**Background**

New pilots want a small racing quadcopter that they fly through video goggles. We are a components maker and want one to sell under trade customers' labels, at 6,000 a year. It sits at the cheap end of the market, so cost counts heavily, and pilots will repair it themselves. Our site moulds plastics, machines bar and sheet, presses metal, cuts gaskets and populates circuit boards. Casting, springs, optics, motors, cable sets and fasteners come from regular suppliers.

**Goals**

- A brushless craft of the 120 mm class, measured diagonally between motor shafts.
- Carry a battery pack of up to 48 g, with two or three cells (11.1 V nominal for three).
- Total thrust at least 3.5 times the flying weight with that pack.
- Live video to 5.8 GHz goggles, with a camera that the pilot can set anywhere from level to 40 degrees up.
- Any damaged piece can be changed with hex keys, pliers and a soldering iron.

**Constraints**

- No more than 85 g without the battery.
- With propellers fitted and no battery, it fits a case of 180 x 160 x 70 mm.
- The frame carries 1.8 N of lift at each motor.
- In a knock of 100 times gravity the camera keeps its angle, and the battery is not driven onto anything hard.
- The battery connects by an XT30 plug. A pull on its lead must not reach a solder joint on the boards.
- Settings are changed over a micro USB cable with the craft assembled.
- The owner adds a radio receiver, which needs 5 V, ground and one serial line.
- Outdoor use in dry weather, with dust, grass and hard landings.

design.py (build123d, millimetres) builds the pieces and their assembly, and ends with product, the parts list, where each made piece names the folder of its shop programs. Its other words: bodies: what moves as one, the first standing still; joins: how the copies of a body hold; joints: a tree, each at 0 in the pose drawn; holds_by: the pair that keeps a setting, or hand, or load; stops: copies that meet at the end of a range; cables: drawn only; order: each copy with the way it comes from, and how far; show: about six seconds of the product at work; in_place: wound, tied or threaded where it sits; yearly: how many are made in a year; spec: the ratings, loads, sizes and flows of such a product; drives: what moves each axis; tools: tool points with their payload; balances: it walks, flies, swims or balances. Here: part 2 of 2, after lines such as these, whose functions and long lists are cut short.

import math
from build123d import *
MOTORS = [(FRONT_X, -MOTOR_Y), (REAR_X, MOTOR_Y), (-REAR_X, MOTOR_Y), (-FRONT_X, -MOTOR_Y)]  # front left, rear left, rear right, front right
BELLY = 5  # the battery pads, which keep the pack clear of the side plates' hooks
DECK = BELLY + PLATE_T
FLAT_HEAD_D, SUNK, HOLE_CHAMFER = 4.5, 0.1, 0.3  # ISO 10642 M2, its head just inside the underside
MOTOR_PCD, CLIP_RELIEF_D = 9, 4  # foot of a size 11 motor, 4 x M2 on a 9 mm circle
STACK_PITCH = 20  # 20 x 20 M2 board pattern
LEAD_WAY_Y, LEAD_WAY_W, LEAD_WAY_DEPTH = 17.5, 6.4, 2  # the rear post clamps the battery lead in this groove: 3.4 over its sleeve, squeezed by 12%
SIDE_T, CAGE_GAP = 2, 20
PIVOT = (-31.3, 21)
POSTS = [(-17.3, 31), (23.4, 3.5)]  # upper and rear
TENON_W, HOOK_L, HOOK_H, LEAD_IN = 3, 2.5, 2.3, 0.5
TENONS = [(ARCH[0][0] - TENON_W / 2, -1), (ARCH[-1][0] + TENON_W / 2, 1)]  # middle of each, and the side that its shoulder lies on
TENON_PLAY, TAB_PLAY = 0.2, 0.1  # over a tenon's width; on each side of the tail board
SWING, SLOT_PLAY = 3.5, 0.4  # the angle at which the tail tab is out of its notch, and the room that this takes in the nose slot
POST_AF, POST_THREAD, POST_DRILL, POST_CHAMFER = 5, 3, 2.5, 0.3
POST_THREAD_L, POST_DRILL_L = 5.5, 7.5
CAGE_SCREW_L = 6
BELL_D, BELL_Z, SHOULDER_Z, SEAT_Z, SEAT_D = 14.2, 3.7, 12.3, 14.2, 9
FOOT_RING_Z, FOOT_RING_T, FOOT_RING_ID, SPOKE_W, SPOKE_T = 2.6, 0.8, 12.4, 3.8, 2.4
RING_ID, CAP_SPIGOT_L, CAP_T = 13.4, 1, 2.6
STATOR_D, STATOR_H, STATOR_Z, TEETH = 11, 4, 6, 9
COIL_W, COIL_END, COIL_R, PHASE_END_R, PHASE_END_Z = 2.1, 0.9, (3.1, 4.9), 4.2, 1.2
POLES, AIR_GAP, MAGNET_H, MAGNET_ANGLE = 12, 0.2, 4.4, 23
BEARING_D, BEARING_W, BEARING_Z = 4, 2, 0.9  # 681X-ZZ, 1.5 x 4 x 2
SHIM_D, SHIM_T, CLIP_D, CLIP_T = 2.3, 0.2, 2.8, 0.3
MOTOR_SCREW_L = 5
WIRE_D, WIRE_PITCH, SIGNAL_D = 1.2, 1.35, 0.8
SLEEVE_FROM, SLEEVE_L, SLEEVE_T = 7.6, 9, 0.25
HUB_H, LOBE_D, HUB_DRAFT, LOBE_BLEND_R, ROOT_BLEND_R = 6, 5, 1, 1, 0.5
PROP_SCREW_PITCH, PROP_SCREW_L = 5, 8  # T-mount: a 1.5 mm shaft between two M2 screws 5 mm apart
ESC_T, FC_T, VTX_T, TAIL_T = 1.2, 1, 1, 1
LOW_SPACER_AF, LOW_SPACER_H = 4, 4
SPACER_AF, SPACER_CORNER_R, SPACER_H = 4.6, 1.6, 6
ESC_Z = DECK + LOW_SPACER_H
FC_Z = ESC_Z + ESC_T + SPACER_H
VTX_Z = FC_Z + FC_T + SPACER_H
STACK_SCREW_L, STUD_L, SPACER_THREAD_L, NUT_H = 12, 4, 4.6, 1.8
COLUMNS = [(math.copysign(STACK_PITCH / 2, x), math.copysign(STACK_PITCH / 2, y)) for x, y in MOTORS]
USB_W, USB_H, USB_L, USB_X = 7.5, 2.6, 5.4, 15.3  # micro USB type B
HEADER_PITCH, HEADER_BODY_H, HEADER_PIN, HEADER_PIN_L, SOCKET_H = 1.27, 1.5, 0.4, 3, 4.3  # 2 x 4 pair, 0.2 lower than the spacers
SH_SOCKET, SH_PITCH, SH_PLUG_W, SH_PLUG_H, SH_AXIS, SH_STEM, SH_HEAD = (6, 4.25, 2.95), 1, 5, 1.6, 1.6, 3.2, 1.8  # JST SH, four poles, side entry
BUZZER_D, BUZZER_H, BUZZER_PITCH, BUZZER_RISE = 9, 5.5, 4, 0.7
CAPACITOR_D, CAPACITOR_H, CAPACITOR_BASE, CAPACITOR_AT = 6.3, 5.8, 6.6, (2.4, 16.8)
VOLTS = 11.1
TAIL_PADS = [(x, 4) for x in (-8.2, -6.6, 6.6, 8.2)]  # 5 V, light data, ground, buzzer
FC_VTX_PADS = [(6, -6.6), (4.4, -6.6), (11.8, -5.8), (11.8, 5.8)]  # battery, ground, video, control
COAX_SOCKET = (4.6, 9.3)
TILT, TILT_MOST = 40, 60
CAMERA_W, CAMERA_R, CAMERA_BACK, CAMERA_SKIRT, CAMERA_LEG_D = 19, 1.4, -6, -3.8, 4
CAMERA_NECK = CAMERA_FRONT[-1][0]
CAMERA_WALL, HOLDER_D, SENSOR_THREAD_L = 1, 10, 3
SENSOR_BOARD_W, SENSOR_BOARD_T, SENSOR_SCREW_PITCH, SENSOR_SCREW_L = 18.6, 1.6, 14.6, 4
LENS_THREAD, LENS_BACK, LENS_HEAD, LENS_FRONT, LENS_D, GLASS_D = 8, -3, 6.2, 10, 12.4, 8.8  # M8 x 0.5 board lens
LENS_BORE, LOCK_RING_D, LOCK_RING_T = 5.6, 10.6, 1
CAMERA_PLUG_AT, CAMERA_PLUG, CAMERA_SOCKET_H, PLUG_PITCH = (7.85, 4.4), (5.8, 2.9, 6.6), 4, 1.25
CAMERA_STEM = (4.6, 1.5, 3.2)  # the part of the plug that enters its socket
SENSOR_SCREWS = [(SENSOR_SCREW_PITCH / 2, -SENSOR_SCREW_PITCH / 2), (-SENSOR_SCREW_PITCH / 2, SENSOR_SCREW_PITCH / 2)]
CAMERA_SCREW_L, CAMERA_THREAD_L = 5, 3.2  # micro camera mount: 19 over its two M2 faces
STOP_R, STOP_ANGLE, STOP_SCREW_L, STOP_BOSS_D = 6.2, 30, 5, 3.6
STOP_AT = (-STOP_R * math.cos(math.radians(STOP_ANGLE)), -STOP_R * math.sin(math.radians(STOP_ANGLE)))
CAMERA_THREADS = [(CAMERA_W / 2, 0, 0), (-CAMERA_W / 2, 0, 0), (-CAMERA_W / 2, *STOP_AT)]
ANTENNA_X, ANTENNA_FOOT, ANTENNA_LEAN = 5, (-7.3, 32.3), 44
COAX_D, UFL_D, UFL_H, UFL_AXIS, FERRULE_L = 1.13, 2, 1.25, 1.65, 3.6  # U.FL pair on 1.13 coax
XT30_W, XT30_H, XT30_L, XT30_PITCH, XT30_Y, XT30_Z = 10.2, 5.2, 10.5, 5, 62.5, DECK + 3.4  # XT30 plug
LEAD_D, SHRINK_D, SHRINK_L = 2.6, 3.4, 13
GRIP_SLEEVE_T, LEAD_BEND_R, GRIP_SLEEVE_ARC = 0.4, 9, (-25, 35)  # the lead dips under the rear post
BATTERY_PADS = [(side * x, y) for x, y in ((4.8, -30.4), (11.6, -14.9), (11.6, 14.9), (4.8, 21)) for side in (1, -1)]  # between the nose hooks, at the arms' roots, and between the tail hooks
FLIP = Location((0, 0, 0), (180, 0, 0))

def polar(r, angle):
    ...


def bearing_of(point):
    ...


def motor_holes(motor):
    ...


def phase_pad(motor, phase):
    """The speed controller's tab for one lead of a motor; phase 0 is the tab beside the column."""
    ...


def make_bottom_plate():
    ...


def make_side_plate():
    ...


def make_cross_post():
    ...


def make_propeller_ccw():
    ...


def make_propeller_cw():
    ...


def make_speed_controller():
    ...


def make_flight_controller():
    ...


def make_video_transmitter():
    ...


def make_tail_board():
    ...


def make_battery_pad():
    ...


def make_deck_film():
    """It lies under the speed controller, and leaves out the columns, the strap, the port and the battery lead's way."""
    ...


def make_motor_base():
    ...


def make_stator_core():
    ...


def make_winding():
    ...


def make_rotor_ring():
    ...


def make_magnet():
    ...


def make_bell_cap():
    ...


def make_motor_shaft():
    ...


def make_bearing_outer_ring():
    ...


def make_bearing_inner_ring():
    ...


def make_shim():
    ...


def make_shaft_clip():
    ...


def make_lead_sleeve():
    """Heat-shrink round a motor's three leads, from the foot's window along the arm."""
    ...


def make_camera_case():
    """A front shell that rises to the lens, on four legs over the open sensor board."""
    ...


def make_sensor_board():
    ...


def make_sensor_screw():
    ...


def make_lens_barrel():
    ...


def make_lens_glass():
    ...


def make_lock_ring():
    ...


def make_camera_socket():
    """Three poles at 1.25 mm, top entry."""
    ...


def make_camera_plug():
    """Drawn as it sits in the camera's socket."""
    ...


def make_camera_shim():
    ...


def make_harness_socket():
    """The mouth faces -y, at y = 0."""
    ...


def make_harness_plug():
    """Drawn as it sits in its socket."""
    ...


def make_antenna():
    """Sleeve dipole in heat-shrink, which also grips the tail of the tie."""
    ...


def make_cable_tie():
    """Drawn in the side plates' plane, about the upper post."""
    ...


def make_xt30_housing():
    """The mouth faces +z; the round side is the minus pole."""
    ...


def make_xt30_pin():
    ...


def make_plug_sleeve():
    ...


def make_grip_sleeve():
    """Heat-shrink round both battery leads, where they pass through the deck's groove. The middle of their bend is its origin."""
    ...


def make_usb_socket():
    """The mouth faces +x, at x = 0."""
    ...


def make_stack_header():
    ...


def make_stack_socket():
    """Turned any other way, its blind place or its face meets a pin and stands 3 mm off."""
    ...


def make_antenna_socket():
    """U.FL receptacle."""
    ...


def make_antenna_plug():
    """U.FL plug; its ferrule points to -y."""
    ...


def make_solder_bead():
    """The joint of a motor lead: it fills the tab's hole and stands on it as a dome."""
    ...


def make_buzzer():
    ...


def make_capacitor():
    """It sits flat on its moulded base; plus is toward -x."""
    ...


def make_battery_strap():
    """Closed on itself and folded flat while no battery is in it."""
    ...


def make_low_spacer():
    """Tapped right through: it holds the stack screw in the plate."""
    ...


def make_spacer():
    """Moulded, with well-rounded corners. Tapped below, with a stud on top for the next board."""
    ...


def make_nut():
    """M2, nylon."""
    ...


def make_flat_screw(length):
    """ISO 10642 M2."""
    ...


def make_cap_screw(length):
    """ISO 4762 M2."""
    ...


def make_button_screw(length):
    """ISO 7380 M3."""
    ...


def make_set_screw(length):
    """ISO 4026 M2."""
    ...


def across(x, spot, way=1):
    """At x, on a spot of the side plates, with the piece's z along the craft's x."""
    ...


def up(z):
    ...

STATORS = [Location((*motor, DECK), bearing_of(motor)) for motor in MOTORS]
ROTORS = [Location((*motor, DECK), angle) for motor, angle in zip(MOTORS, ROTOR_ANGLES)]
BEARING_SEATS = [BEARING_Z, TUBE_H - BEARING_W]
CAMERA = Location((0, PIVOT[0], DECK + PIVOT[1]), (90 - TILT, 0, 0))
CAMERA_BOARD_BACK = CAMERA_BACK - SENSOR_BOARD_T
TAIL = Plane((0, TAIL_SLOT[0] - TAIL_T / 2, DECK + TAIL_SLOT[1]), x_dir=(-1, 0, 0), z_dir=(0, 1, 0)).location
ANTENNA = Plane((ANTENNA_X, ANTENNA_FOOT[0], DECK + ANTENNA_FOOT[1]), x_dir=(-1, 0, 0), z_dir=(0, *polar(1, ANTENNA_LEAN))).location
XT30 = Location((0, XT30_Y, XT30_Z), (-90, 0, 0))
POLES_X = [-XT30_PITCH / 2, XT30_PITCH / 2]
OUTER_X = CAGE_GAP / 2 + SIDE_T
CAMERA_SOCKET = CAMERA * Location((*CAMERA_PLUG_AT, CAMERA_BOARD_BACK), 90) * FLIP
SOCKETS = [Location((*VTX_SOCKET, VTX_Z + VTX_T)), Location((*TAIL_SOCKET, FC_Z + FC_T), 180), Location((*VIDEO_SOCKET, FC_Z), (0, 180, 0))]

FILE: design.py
STOP = CAMERA * Plane((CAMERA_THREAD_L - STOP_SCREW_L - CAMERA_W / 2, *STOP_AT), z_dir=(-1, 0, 0)).location
LEAD_BEND = Location((0, POSTS[1][0], DECK + (POSTS[1][1] - POST_AF / 2 - LEAD_WAY_DEPTH) / 2 + LEAD_BEND_R))

if __name__ == "__main__":
    side_plate, cross_post, battery_pad, solder_bead = make_side_plate(), make_cross_post(), make_battery_pad(), make_solder_bead()
    propeller_cw, propeller_ccw = make_propeller_cw(), make_propeller_ccw()
    motor_base, stator_core, winding, lead_sleeve = make_motor_base(), make_stator_core(), make_winding(), make_lead_sleeve()
    bell_cap, rotor_ring, magnet, motor_shaft = make_bell_cap(), make_rotor_ring(), make_magnet(), make_motor_shaft()
    outer_ring, inner_ring, shim, shaft_clip = make_bearing_outer_ring(), make_bearing_inner_ring(), make_shim(), make_shaft_clip()
    low_spacer, spacer, nut = make_low_spacer(), make_spacer(), make_nut()
    harness_socket, harness_plug, camera_shim = make_harness_socket(), make_harness_plug(), make_camera_shim()
    motor_screw, propeller_screw, camera_screw = (make_cap_screw(length) for length in (MOTOR_SCREW_L, PROP_SCREW_L, CAMERA_SCREW_L))
    stack_screw = make_flat_screw(STACK_SCREW_L)
    cage_screw, sensor_screw, xt30_pin, plug_sleeve = make_button_screw(CAGE_SCREW_L), make_sensor_screw(), make_xt30_pin(), make_plug_sleeve()
    assembly = Compound(children=[
        up(BELLY) * make_bottom_plate(),  # Bottom plate-1
        up(DECK) * make_deck_film(),  # Deck film-1
        *[across(x, (0, 0)) * side_plate for x in (CAGE_GAP / 2, -OUTER_X)],  # Side plate
        *[across(0, post) * cross_post for post in POSTS],  # Cross post
        *[across(way * OUTER_X, post, way) * cage_screw for way in (1, -1) for post in POSTS],  # Cage screw
        *[place * motor_base for place in STATORS],  # Motor base
        *[place * up(STATOR_Z) * stator_core for place in STATORS],  # Stator core
        *[place * up(STATOR_Z) * winding for place in STATORS],  # Winding
        *[place * lead_sleeve for place in STATORS],  # Lead sleeve
        *[place * up(z) * outer_ring for place in STATORS for z in BEARING_SEATS],  # Bearing outer ring
        *[place * up(z) * inner_ring for place in ROTORS for z in BEARING_SEATS],  # Bearing inner ring
        *[place * motor_shaft for place in ROTORS],  # Motor shaft
        *[place * bell_cap for place in ROTORS],  # Bell cap
        *[place * rotor_ring for place in ROTORS],  # Rotor ring
        *[place * Location((0, 0, STATOR_Z + (STATOR_H - MAGNET_H) / 2), 360 * k / POLES) * magnet for place in ROTORS for k in range(POLES)],  # Magnet
        *[place * up(BEARING_Z - SHIM_T) * shim for place in ROTORS],  # Shim
        *[place * up(BEARING_Z - SHIM_T - CLIP_T) * shaft_clip for place in ROTORS],  # Shaft clip
        *[Location((*hole, BELLY)) * FLIP * motor_screw for motor in MOTORS for hole in motor_holes(motor)],  # Motor screw
        *[place * up(SEAT_Z) * propeller_cw for place in ROTORS[0::2]],  # Propeller CW
        *[place * up(SEAT_Z) * propeller_ccw for place in ROTORS[1::2]],  # Propeller CCW
        *[place * Location((way * PROP_SCREW_PITCH / 2, 0, SEAT_Z + HUB_H)) * propeller_screw for place in ROTORS for way in (1, -1)],  # Propeller screw
        *[Location((*column, BELLY + SUNK)) * FLIP * stack_screw for column in COLUMNS],  # Stack screw
        *[Location((*column, DECK)) * low_spacer for column in COLUMNS],  # Low spacer
        *[Location((*column, z - SPACER_H)) * spacer for z in (FC_Z, VTX_Z) for column in COLUMNS],  # Spacer
        *[Location((*column, VTX_Z + VTX_T)) * nut for column in COLUMNS],  # Stack nut
        up(ESC_Z) * make_speed_controller(),  # Speed controller-1
        up(ESC_Z + ESC_T) * make_stack_header(),  # Stack header-1
        Location((*CAPACITOR_AT, ESC_Z + ESC_T)) * make_capacitor(),  # Capacitor-1
        *[Location((*phase_pad(motor, phase), ESC_Z + ESC_T)) * solder_bead for motor in MOTORS for phase in range(3)],  # Solder bead
        up(FC_Z) * make_flight_controller(),  # Flight controller-1
        up(FC_Z - SOCKET_H) * make_stack_socket(),  # Stack socket-1
        Location((USB_X, 0, FC_Z + FC_T)) * make_usb_socket(),  # USB socket-1
        up(VTX_Z) * make_video_transmitter(),  # Video transmitter-1
        Location((*COAX_SOCKET, VTX_Z + VTX_T)) * make_antenna_socket(),  # Antenna socket-1
        Location((*COAX_SOCKET, VTX_Z + VTX_T)) * make_antenna_plug(),  # Antenna plug-1
        *[place * harness_socket for place in SOCKETS],  # Harness socket
        *[place * harness_plug for place in SOCKETS],  # Harness plug
        TAIL * make_tail_board(),  # Tail board-1
        TAIL * Location((0, BUZZER_RISE, TAIL_T)) * make_buzzer(),  # Buzzer-1
        CAMERA * make_camera_case(),  # Camera case-1
        CAMERA * make_sensor_board(),  # Sensor board-1
        *[CAMERA * Location((*at, CAMERA_BOARD_BACK)) * FLIP * sensor_screw for at in SENSOR_SCREWS],  # Sensor screw
        CAMERA * make_lens_barrel(),  # Lens barrel-1
        CAMERA * make_lens_glass(),  # Lens glass-1
        CAMERA * make_lock_ring(),  # Lock ring-1
        CAMERA_SOCKET * make_camera_socket(),  # Camera socket-1
        CAMERA_SOCKET * make_camera_plug(),  # Camera plug-1
        *[across(way * CAMERA_W / 2, PIVOT, way) * camera_shim for way in (1, -1)],  # Camera shim
        *[across(way * OUTER_X, PIVOT, way) * camera_screw for way in (1, -1)],  # Camera screw
        STOP * make_set_screw(STOP_SCREW_L),  # Tilt stop screw-1
        across(ANTENNA_X, POSTS[0]) * make_cable_tie(),  # Cable tie-1
        ANTENNA * make_antenna(),  # Antenna-1
        XT30 * make_xt30_housing(),  # XT30 housing-1
        *[XT30 * Location((x, 0, 0)) * xt30_pin for x in POLES_X],  # XT30 pin
        *[XT30 * Location((x, 0, 0)) * plug_sleeve for x in POLES_X],  # Plug sleeve
        LEAD_BEND * make_grip_sleeve(),  # Grip sleeve-1
        *[Location((*spot, 0)) * battery_pad for spot in BATTERY_PADS],  # Battery pad
        up(BELLY) * make_battery_strap(),  # Battery strap-1
    ])


def wire(d, colour, points, bodies=None):
    """A cable through points, passing each one midway between its two chords, and ending in plain arcs."""
    points = [Vector(p) for p in points]
    chords = [(b - a).normalized() for a, b in zip(points, points[1:])]
    inner = [(a + b).normalized() for a, b in zip(chords, chords[1:])]
    first, last = (chord * 2 * chord.dot(way) - way for chord, way in ((chords[0], inner[0]), (chords[-1], inner[-1])))
    ways = [first, *inner, last]
    bodies = bodies or {}
    return {"d": d, "finish": f"{colour} plastic", "through": [[bodies.get(k, "frame"), [round(v, 2) for v in p], [round(v, 3) for v in way]] for k, (p, way) in enumerate(zip(points, ways))]}


def on(place, *point):
    return tuple((place * Location(point)).position)


def motor_lead(motor, phase):
    """Along the arm, up round the stack's column, and out over the speed controller to its tab."""
    sx, sy = math.copysign(1, motor[0]), math.copysign(1, motor[1])
    arm = Location((abs(motor[0]), abs(motor[1]), DECK), bearing_of((abs(motor[0]), abs(motor[1]))))
    side, wrap, c = (phase - 1) * WIRE_PITCH, 3.6 + phase * WIRE_PITCH, STACK_PITCH / 2
    flat, top, pad = WIRE_D / 2 + SLEEVE_T + 0.05, ESC_Z + ESC_T + 1.8, [abs(v) for v in phase_pad(motor, phase)]
    points = [on(arm, -PHASE_END_R - 0.4, 0.9 * side, PHASE_END_Z), on(arm, -7, side, flat), on(arm, -18, side, flat), on(arm, -30, side, flat - 0.2),
              (19 - 0.3 * phase, c + wrap + 0.6, DECK + 1.1), (14.5, c + wrap, DECK + 3.6), (c - 0.5, c + wrap, top - 0.5),
              *((c + dx, c + dy, top) for dx, dy in (polar(wrap, a) for a in (140, 180, 225))),
              *([(c + dx, c + dy, top) for dx, dy in (polar(wrap, 270), polar(wrap, 305))] if phase == 0 else [(c + 0.6, (c - wrap + pad[1]) / 2 - 0.5, top + 0.2)]), (*pad, top - 0.6)]
    return wire(WIRE_D, "black", [(sx * x, sy * y, z) for x, y, z in points])


def battery_lead(colour, way):
    """From its pad under the speed controller, sleeved through the deck's groove under the rear post, which takes any pull."""
    x, (start, end) = way * LEAD_D / 2, GRIP_SLEEVE_ARC
    dip = [on(LEAD_BEND, x, *polar(LEAD_BEND_R, angle - 90)) for angle in (2 * start, start, (start + end) / 2, end)]
    return wire(LEAD_D, colour, [*dip, (way * 1.6, 34.5, XT30_Z - 0.1), (way * 2.2, 41, XT30_Z + 0.3), *((way * XT30_PITCH / 2, XT30_Y - back, XT30_Z) for back in (SHRINK_L + 2, SHRINK_L, 2.5))])


def camera_wire(colour, pole):
    """From the camera's plug inward, and round a loop of slack for the tilt to the plug under the flight controller."""
    (x, y), back = CAMERA_PLUG_AT, CAMERA_BOARD_BACK - CAMERA_PLUG[2]
    y, ends = y + (pole - 1) * PLUG_PITCH, into_plug(SOCKETS[2], pole)
    px, py, pz = ends[0]
    return wire(SIGNAL_D, colour, [on(CAMERA, x, y, back + 1.5), on(CAMERA, x, y, back), on(CAMERA, x - 2.6, y, back - 2.6), on(CAMERA, -1, y, back - 2.6),
                                   (-4.6, -19, pz + 1.2 + 1.1 * pole), (-2.4, -22.2, pz + pole), (px - 1.2, -21, pz + 0.7 * pole), (px, py - 2.4, pz), *ends], {0: "camera", 1: "camera"})


def into_plug(socket, pole):
    """The last two points of a wire that ends in a harness plug."""
    return [on(socket, (pole - 1.5) * SH_PITCH, -back, SH_AXIS) for back in (SH_HEAD, SH_HEAD - 1.2)]


def transmitter_wire(colour, pad, pole, *between):
    """From the flight controller forward, and up round the transmitter's edge in a loop that lets the plug draw out. between: x, y and the rise over the flight controller."""
    ends = into_plug(SOCKETS[0], pole)
    x, y, z = ends[0]
    return wire(SIGNAL_D, colour, [(*FC_VTX_PADS[pad], ON_FC), *((x, y, ON_FC + rise) for x, y, rise in between), (x - 0.4, y, z - 4.8), (x - 0.2, y - 2.4, z - 2.4), *ends])


def tail_wire(colour, pole):
    """From its eye in the tail board, in a bow that lets the plug draw out."""
    start, ends = on(TAIL, *TAIL_PADS[pole], -SIGNAL_D / 2), into_plug(SOCKETS[1], pole)
    x, y, z = ends[0]
    bow = 0.9 * (pole in (1, 2))
    return wire(SIGNAL_D, colour, [start, (start[0] - math.copysign(0.7, start[0]), start[1] - 2.6 + bow, start[2] + 1), ((start[0] + x) / 2, y + 3.4 + bow, start[2] + 0.4), (x + math.copysign(0.3, start[0]), y + 2, z + 0.5), *ends])


def coax():
    x, y, z = COAX_SOCKET[0], COAX_SOCKET[1] - FERRULE_L, VTX_Z + VTX_T + UFL_AXIS
    return wire(COAX_D, "black", [(x, y, z), (x + 0.3, y - 4, z + 0.4), (ANTENNA_X - 0.3, -4, z + 2), (ANTENNA_X, -8.2, z + 5.6), (ANTENNA_X, -8.8, z + 9.4), on(ANTENNA, 0, 0, 0)])


ON_FC = FC_Z + FC_T + SIGNAL_D / 2
MOTOR = "brushless outrunner motor 1104, 7500 KV, 2 to 3 cells, 8 A peak"
CAMERA_UNIT = "micro FPV camera 19 x 19, CMOS 1200 TVL, 2.1 mm lens, 5 V 0.1 A"
PIGTAIL = "XT30 plug on its battery lead, 18 AWG, 20 A, 40 A peak"
ROTOR_NAMES = ["front left rotor", "rear left rotor", "rear right rotor", "front right rotor"]
PROPELLERS = ["Propeller CW-1", "Propeller CCW-1", "Propeller CW-2", "Propeller CCW-2"]
FRAME_SHEET = "3K carbon and epoxy laminate"  # cut with its weave at 45 degrees to the centreline
CARBON = {"material": FRAME_SHEET, "finish": "#242426 plastic"}
PHENOLIC = {"material": "phenolic laminate", "finish": "#242426 plastic"}


def copies(name, count, first=1):
    return [f"{name}-{k}" for k in range(first, first + count)]


def of_motor(k, *kinds):
    return [copy for name, each in kinds for copy in copies(name, each, k * each + 1)]


def tapped(d, pitch, start, end):
    return {"male": False, "d": d, "pitch": pitch, "from": list(start), "to": list(end)}


def threaded(*sizes):
    return {**tapped(*sizes), "male": True}


def bought(name, material, finish, grams, **more):
    return {"bought": name, "material": material, "finish": finish, "grams": grams, **more}


def hooked_in(side):
    """A side plate's way, from its place outward: the tail swings out of its notch, the plate slides back off the nose hook, and lifts."""
    across_slot, along_slot = polar(HOOK_L + TENON_PLAY, 90 - side * SWING)
    return {"turn": {"at": [side * CAGE_GAP / 2, TENONS[0][0] - TENON_W / 2, DECK], "axis": [0, 0, -side], "angle": SWING}, "path": [[across_slot, along_slot, 0], [0, 0, 45]]}


FIXED = [("Motor base", 1), ("Stator core", 1), ("Winding", 1), ("Lead sleeve", 1), ("Bearing outer ring", 2)]
TURNING = [("Bell cap", 1), ("Rotor ring", 1), ("Magnet", POLES), ("Motor shaft", 1), ("Bearing inner ring", 2), ("Shim", 1), ("Shaft clip", 1)]
CAMERA_PARTS = ["Camera case-1", "Sensor board-1", *copies("Sensor screw", 2), "Lens barrel-1", "Lens glass-1", "Lock ring-1", "Camera socket-1"]
PIGTAIL_PARTS = ["XT30 housing-1", *copies("XT30 pin", 2), *copies("Plug sleeve", 2), "Grip sleeve-1"]
ABOVE, BELOW = {"from": [0, 0, 1], "travel": 45}, {"from": [0, 0, -1], "travel": 30}
LEFT, RIGHT = {"from": [1, 0, 0], "travel": 25}, {"from": [-1, 0, 0], "travel": 25}

product = {
    "name": "120 mm FPV racing quadcopter",
    "yearly": 6000,
    "balances": True,
    "pieces": {
        "Bottom plate": {"folder": "bottom_plate", **CARBON},
        "Side plate": {"folder": "side_plate", **PHENOLIC},
        "Cross post": {"folder": "cross_post", "material": "aluminium 6061-T6", "finish": "black anodised",
                       "threads": [tapped(3, 0.5, (0, 0, way * CAGE_GAP / 2), (0, 0, way * (CAGE_GAP / 2 - POST_THREAD_L))) for way in (1, -1)]},
        "Propeller CW": {"folder": "propeller_cw", "material": "PC", "finish": "clear"},
        "Propeller CCW": {"folder": "propeller_ccw", "material": "PC", "finish": "clear"},
        "Speed controller": {"folder": "speed_controller", "material": "FR4", "finish": "black plastic"},
        "Flight controller": {"folder": "flight_controller", "material": "FR4", "finish": "black plastic"},
        "Video transmitter": {"folder": "video_transmitter", "material": "FR4", "finish": "black plastic"},
        "Tail board": {"folder": "tail_board", "material": "FR4", "finish": "black plastic"},
        "Battery pad": {"folder": "battery_pad", "material": "rubber EPDM", "finish": "black rubber"},
        "Deck film": bought("self-adhesive polycarbonate film 0.2, die cut", "PC", "black plastic", 0.13),
        "Motor base": bought(MOTOR, "aluminium 6061-T6", "black anodised", 0.75, threads=[tapped(2, 0.4, (*polar(MOTOR_PCD / 2, 45 + 90 * k), 0), (*polar(MOTOR_PCD / 2, 45 + 90 * k), SPOKE_T)) for k in range(4)]),
        "Stator core": bought(MOTOR, "electrical steel M270-35A", "#3f6b45 paint", 1.1),
        "Winding": bought(MOTOR, "copper", "copper", 0.85),
        "Lead sleeve": bought(MOTOR, "rubber", "black rubber", 0.04),
        "Bearing outer ring": bought(MOTOR, "bearing steel 100Cr6", "steel", 0.07),
        "Bearing inner ring": bought(MOTOR, "bearing steel 100Cr6", "steel", 0.04),
        "Motor shaft": bought(MOTOR, "stainless steel 420", "steel", 0.24),
        "Bell cap": bought(MOTOR, "aluminium 7075-T6", "black anodised", 0.5, threads=[tapped(2, 0.4, (*polar(PROP_SCREW_PITCH / 2, 90 * k), SEAT_Z), (*polar(PROP_SCREW_PITCH / 2, 90 * k), SEAT_Z - CAP_T)) for k in range(4)]),
        "Rotor ring": bought(MOTOR, "mild steel S235", "#2b2d30 paint", 1.1),
        "Magnet": bought(MOTOR, "neodymium", "nickel", 0.08),
        "Shim": bought(MOTOR, "brass C260", "brass", 0.004),
        "Shaft clip": bought(MOTOR, "spring steel", "blackened steel", 0.01),
        "Camera case": bought(CAMERA_UNIT, "ABS", "#f2d018 plastic", 1.1, threads=[tapped(2, 0.4, (x, y, z), (x - math.copysign(CAMERA_THREAD_L, x), y, z)) for x, y, z in CAMERA_THREADS]
                              + [tapped(1.2, 0.25, (*at, CAMERA_BACK), (*at, CAMERA_BACK + SENSOR_THREAD_L)) for at in SENSOR_SCREWS] + [tapped(LENS_THREAD, 0.5, (0, 0, CAMERA_NECK), (0, 0, LENS_BACK - 1))]),
        "Sensor board": bought(CAMERA_UNIT, "FR4", "black plastic", 1.1),
        "Sensor screw": bought(CAMERA_UNIT, "stainless steel 304", "steel", 0.04, threads=[threaded(1.2, 0.25, (0, 0, 0), (0, 0, -SENSOR_SCREW_L))]),
        "Lens barrel": bought(CAMERA_UNIT, "PC", "black plastic", 1.2, threads=[threaded(LENS_THREAD, 0.5, (0, 0, LENS_HEAD), (0, 0, LENS_BACK))]),
        "Lens glass": bought(CAMERA_UNIT, "glass", "#17141a plastic", 0.8),
        "Lock ring": bought(CAMERA_UNIT, "aluminium 6061-T6", "aluminium", 0.15, threads=[tapped(LENS_THREAD, 0.5, (0, 0, CAMERA_NECK), (0, 0, CAMERA_NECK + LOCK_RING_T))]),
        "Camera socket": bought(CAMERA_UNIT, "PA6", "#ece8d8 plastic", 0.07),
        "Camera plug": bought("keyed crimp plug, 3 poles, 1.25 mm", "PA6", "#ece8d8 plastic", 0.08),
        "Camera shim": bought("self-adhesive fibre washer 2.2 x 5 x 0.5", "phenolic laminate", "black plastic", 0.01),
        "Harness socket": bought("JST SH socket SM04B-SRSS-TB, 4 poles, 1 A", "PA6", "#ece8d8 plastic", 0.08),
        "Harness plug": bought("JST SH plug SHR-04V-S, 4 poles, 1 A", "PA6", "#ece8d8 plastic", 0.05),
        "Antenna": bought("sleeve dipole antenna 5.8 GHz in heat-shrink, on 1.13 coax", "rubber", "black rubber", 1.2),
        "Antenna socket": bought("U.FL receptacle, surface mount", "brass C260", "gold", 0.02),
        "Antenna plug": bought("U.FL plug for 1.13 coax", "brass C260", "gold", 0.05),
        "Solder bead": bought("solder wire SAC305, one joint", "solder", "chrome", 0.03),
        "Cable tie": bought("cable tie 2.5 mm, nylon", "PA6", "black plastic", 0.15),
        "XT30 housing": bought(PIGTAIL, "PA6", "#f5b92e plastic", 0.4),
        "XT30 pin": bought(PIGTAIL, "brass C360", "gold", 0.3),
        "Plug sleeve": bought(PIGTAIL, "rubber", "black rubber", 0.06),
        "Grip sleeve": bought(PIGTAIL, "rubber", "black rubber", 0.07),
        "USB socket": bought("micro USB B socket, surface mount", "stainless steel 304", "nickel", 0.25),
        "Stack header": bought("pin header 2 x 4, 1.27 mm, surface mount, keyed at place 5", "brass C260", "black plastic", 0.08),
        "Stack socket": bought("header socket 2 x 4, 1.27 mm, surface mount, keyed at place 5", "PA6", "black plastic", 0.13),
        "Buzzer": bought("active magnetic buzzer 9 x 5.5, 5 V 30 mA", "PBT-GF30", "black plastic", 0.8),
        "Capacitor": bought("polymer capacitor 100 uF 25 V, 2.5 A ripple, 6.3 x 5.8, surface mount", "aluminium", "black plastic", 0.3),
        "Battery strap": bought("hook-and-loop battery strap 10 x 130", "fabric", "black fabric", 0.6),
        "Low spacer": bought("nylon hex standoff M2 x 4, tapped through", "PA6", "black plastic", 0.05, threads=[tapped(2, 0.4, (0, 0, 0), (0, 0, LOW_SPACER_H))]),
        "Spacer": bought("nylon standoff M2 x 6, with a stud of 4", "PA6", "black plastic", 0.09,
                         threads=[tapped(2, 0.4, (0, 0, 0), (0, 0, SPACER_THREAD_L)), threaded(2, 0.4, (0, 0, SPACER_H), (0, 0, SPACER_H + STUD_L))]),
        "Stack nut": bought("nylon hexagon nut M2", "PA6", "black plastic", 0.02, threads=[tapped(2, 0.4, (0, 0, 0), (0, 0, NUT_H))]),
        "Stack screw": {"bought": f"ISO10642 M2x{STACK_SCREW_L}", "finish": "blackened steel"},
        "Motor screw": {"bought": f"ISO4762 M2x{MOTOR_SCREW_L}", "finish": "blackened steel"},
        "Propeller screw": {"bought": f"ISO4762 M2x{PROP_SCREW_L}", "finish": "blackened steel"},
        "Camera screw": {"bought": f"ISO4762 M2x{CAMERA_SCREW_L}", "finish": "blackened steel"},
        "Tilt stop screw": {"bought": f"ISO4026 M2x{STOP_SCREW_L}", "finish": "blackened steel"},
        "Cage screw": {"bought": f"ISO7380 M3x{CAGE_SCREW_L}", "finish": "blackened steel"},
    },
    "bodies": {
        "frame": ["Bottom plate-1"],
        **{name: [*of_motor(k, *TURNING, ("Propeller screw", 2)), PROPELLERS[k]] for k, name in enumerate(ROTOR_NAMES)},
        "camera": [*CAMERA_PARTS, "Camera plug-1", *copies("Camera shim", 2), *copies("Camera screw", 2), "Tilt stop screw-1"],
    },
    "joins": [
        ["Stack header-1", "Speed controller-1", "solder"], ["Capacitor-1", "Speed controller-1", "solder"],
        ["Stack socket-1", "Flight controller-1", "solder"], ["USB socket-1", "Flight controller-1", "solder"], ["Buzzer-1", "Tail board-1", "solder"],
        *([bead, "Speed controller-1", "solder"] for bead in copies("Solder bead", 12)),
        ["Antenna socket-1", "Video transmitter-1", "solder"],
        ["Antenna plug-1", "Antenna socket-1", "press"],  # the plug's sprung skirt clicks on, and comes off again
        ["Harness socket-1", "Video transmitter-1", "solder"], *([f"Harness socket-{k}", "Flight controller-1", "solder"] for k in (2, 3)),
        *([f"Harness plug-{k}", f"Harness socket-{k}", "press"] for k in (1, 2, 3)), ["Camera plug-1", "Camera socket-1", "press"],  # friction locks, which part by hand
        ["Camera socket-1", "Sensor board-1", "solder"], ["Lens glass-1", "Lens barrel-1", "glue"],
        *([shim, "Camera case-1", "glue"] for shim in copies("Camera shim", 2)),
        ["Cable tie-1", "Cross post-1", "tie"],
        ["Antenna-1", "Cable tie-1", "crimp"],  # the antenna's sleeve is heat-shrunk over the tie's tail
        *([pad, "Bottom plate-1", "glue"] for pad in copies("Battery pad", 8)),
        ["Deck film-1", "Bottom plate-1", "glue"],
    ],
    "joints": [
        *({"name": name, "type": "hinge", "on": "frame", "moves": name, "at": [*motor, DECK + STATOR_Z], "axis": [0, 0, 1 if k % 2 else -1]} for k, (name, motor) in enumerate(zip(ROTOR_NAMES, MOTORS))),
        # A plain friction pivot, flown at 0 to 40 degrees up. Its two screws at 60 N hold 65 N mm, twenty times what a knock of 100 times gravity asks.
        {"name": "camera tilt", "type": "hinge", "on": "frame", "moves": "camera", "at": [0, PIVOT[0], DECK + PIVOT[1]], "axis": [-1, 0, 0], "range": [-TILT, TILT_MOST - TILT], "holds_by": ["Camera shim-1", "Side plate-1"]},
    ],
    "stops": [{"joint": "camera tilt", "at": end, "between": ["Tilt stop screw-1", "Side plate-2"]} for end in (-TILT, TILT_MOST - TILT)],
    # The motor gives 1.27 mN m an ampere, 4.7 A rated and 8 A peak; 45,000 rpm is its limit unloaded. Its propeller holds it lower:
    # hover with the 48 g pack takes 2.6 mN m at 13,900 rpm; peak torque gives 125 g at 27,000 rpm, 3.8 times the flying weight in all.
    # That peak takes 5.6 V, so the speed controller limits the current. Each of its processors knows its rotor's speed, and applies at most
    # 2 V over the back-EMF (8 A in 0.25 ohm), also to a blocked propeller. All four read the shunt, and cut the drive at 32 A.
    # Neither limit is a user's setting. At full throttle the pack gives 16 A from three cells, or 24 A from two.
    "drives": [{"joint": name, "by": [f"Stator core-{k + 1}", f"Bell cap-{k + 1}"], "rated": 0.006, "peak": 0.01, "speed": 270000, "brake": False} for k, name in enumerate(ROTOR_NAMES)],
    "tools": [{"on": "Bottom plate-1", "at": [0, 0, 0], "payload_kg": 0.048}],  # the pack, strapped against the pads

    # Battery rail: 11.1 V from a three-cell pack on the XT30 plug, 16 A at full throttle and cut at 32 A, by the red and black lead to the speed controller's
    #   0.5 milliohm shunt. The lead is sleeved, and clamped by the rear post in a groove of the deck.
    #   The motors' rail has no fuse or switch: pulling the plug isolates it. The flight controller measures the pack's voltage and current,
    #   sounds the buzzer when it is low, and stops the motors on a radio switch or on loss of signal.
    # Motors: each on three half-bridges of the speed controller, 4.7 A rated and 8 A peak, by three black leads along its arm.
    #   They have no encoder and no brake: the idle phase gives the rotor's angle.
    # Speed controller's 3.3 V: linear regulator from the battery rail, 50 mA, for its four processors and the shunt's amplifier.
    # Flight controller: battery rail (0.5 A from three cells, 0.85 A from two, fused at 1.25 A), four throttle lines and the current signal through the keyed stack header. Its step-down
    #   converter gives the 5 V rail (4.7 V, 1 A) through a diode that keeps USB power off the battery rail;
    #   a linear regulator gives 3.3 V, 0.1 A for processor, inertial sensor and overlay chip, which sit on the board.
    #   A TVS array under the USB socket clamps both data lines ahead of their series resistors.
    # Camera: 5 V, 0.1 A, ground and video by the red, black and yellow harness, with a keyed plug at each end.
    # Video transmitter: battery rail (0.3 A), ground, video and control by four wires on a keyed plug; its own 5 V and 3.3 V; coax to the antenna.
    #   It sends 25 mW until the craft is armed and the propellers cool it; a thermistor under its amplifier turns it down at 80 C.
    # Tail board: 5 V, 0.15 A, light data, ground and the buzzer's transistor by four wires on a keyed plug.
    # Receiver: added by the owner, on three pads of the flight controller.
    "cables": [
        *(motor_lead(motor, phase) for motor in MOTORS for phase in range(3)),
        battery_lead("red", -1), battery_lead("black", 1),
        *(camera_wire(colour, pole) for pole, colour in enumerate(("red", "black", "yellow"))),
        transmitter_wire("black", 1, 0, (3.5, -8.2, 1.9)), transmitter_wire("red", 0, 1, (4.9, -8.2, 1.9)),
        transmitter_wire("light blue", 2, 3, (9.3, -5.4, 1.6), (6.3, -7.8, 3)), transmitter_wire("light blue", 3, 2, (9, 4.6, 1.4), (5.8, 0.5, 2.8), (4.6, -7, 3.6)),
        *(tail_wire(colour, pole) for pole, colour in enumerate(("red", "yellow", "black", "black"))),
        coax(),
    ],
    "order": [
        {"put": ["Bottom plate-1"]},
        {"put": ["Deck film-1"], **ABOVE},
        {"put": ["Battery strap-1"], "in_place": "threaded"},
        # One hand holds each motor or standoff while the other drives its screws.
        *(step for k in range(4) for step in ({"put": of_motor(k, *FIXED, *TURNING), **ABOVE}, {"put": of_motor(k, ("Motor screw", 4)), **BELOW})),
        *(step for k in range(4) for step in ({"put": of_motor(k, ("Stack screw", 1)), **BELOW}, {"put": of_motor(k, ("Low spacer", 1)), **ABOVE})),
        # The battery lead is soldered on the bench, to the bare underside of the tongue, and comes with the board.
        {"group": "speed controller", "steps": [{"put": ["Speed controller-1"]}, {"put": ["Stack header-1", "Capacitor-1"], **ABOVE}, {"put": PIGTAIL_PARTS, **BELOW}]},
        {"put": ["@speed controller"], **ABOVE},
        {"put": copies("Spacer", 4), **ABOVE},
        {"put": copies("Solder bead", 12), "in_place": "poured"},  # the motor leads are soldered with an iron
        # The transmitter's crimped harness is soldered into the flight controller's eyes on the bench, and hangs from it until it is plugged.
        {"group": "flight controller", "steps": [{"put": ["Flight controller-1"]}, {"put": ["USB socket-1", "Harness socket-2"], **ABOVE}, {"put": ["Stack socket-1", "Harness socket-3"], **BELOW}]},
        {"put": ["@flight controller"], **ABOVE},
        {"put": copies("Spacer", 4, 5), **ABOVE},
        {"group": "video transmitter", "steps": [{"put": ["Video transmitter-1"]}, {"put": ["Antenna socket-1", "Harness socket-1"], **ABOVE}]},
        {"put": ["@video transmitter"], **ABOVE},
        {"put": copies("Stack nut", 4), **ABOVE},
        {"put": ["Harness plug-1", "Harness plug-3"], "from": [0, -1, 0], "travel": SH_STEM + 1},
        # The tail board gets its crimped harness on the bench.
        {"group": "tail board", "steps": [{"put": ["Tail board-1"]}, {"put": ["Buzzer-1"], "from": [0, 1, 0], "travel": 10}]},
        # The right side plate is hooked in and takes the posts and the tail board; the left one is swung onto them. The posts then keep both tail tabs in their notches.
        {"put": ["Side plate-2"], **hooked_in(-1)},
        *(step for k in (1, 2) for step in ({"put": [f"Cross post-{k}"], **ABOVE}, {"put": [f"Cage screw-{k + 2}"], **RIGHT})),
        {"put": ["@tail board"], **LEFT},
        {"put": ["Side plate-1"], **hooked_in(1)},
        {"put": copies("Cage screw", 2), **LEFT},
        {"put": ["Harness plug-2"], "path": [[0, SH_STEM + 0.3, 0], [0, 0, 20]]},
        {"group": "camera", "steps": [{"put": CAMERA_PARTS}, {"put": ["Camera shim-1"], **LEFT}, {"put": ["Camera shim-2"], **RIGHT}]},
        {"put": ["@camera"], "from": [0, -1, 0], "travel": 40},
        {"put": ["Camera screw-1"], **LEFT},
        {"put": ["Camera screw-2", "Tilt stop screw-1"], **RIGHT},
        {"put": ["Camera plug-1"], "path": [[0, *polar(CAMERA_STEM[2] + 0.1, -TILT)], [20, 0, 0]]},
        {"put": ["Antenna plug-1"], **ABOVE},
        {"put": ["Cable tie-1"], "in_place": "tied"},
        {"put": ["Antenna-1"], "from": [0, *polar(1, ANTENNA_LEAN)], "travel": 20},
        {"put": PROPELLERS, **ABOVE},
        {"put": copies("Propeller screw", 8), **ABOVE},
        {"put": copies("Battery pad", 8), **BELOW},
    ],
    "show": [
        {"move": {"camera tilt": -TILT}, "seconds": 1},
        {"move": {"camera tilt": 0}, "seconds": 1},
        {"move": {name: 360 for name in ROTOR_NAMES}, "seconds": 1.5},
        {"move": {name: 2520 for name in ROTOR_NAMES}, "seconds": 3, "steady": True},
    ],
    "spec": {"grams": 84, "volts": VOLTS,
             "loads": [{"on": base, "newtons": 1.8, "way": [0, 0, 1]} for base in copies("Motor base", 4)]},  # the most thrust that a rotor of this class gives
}
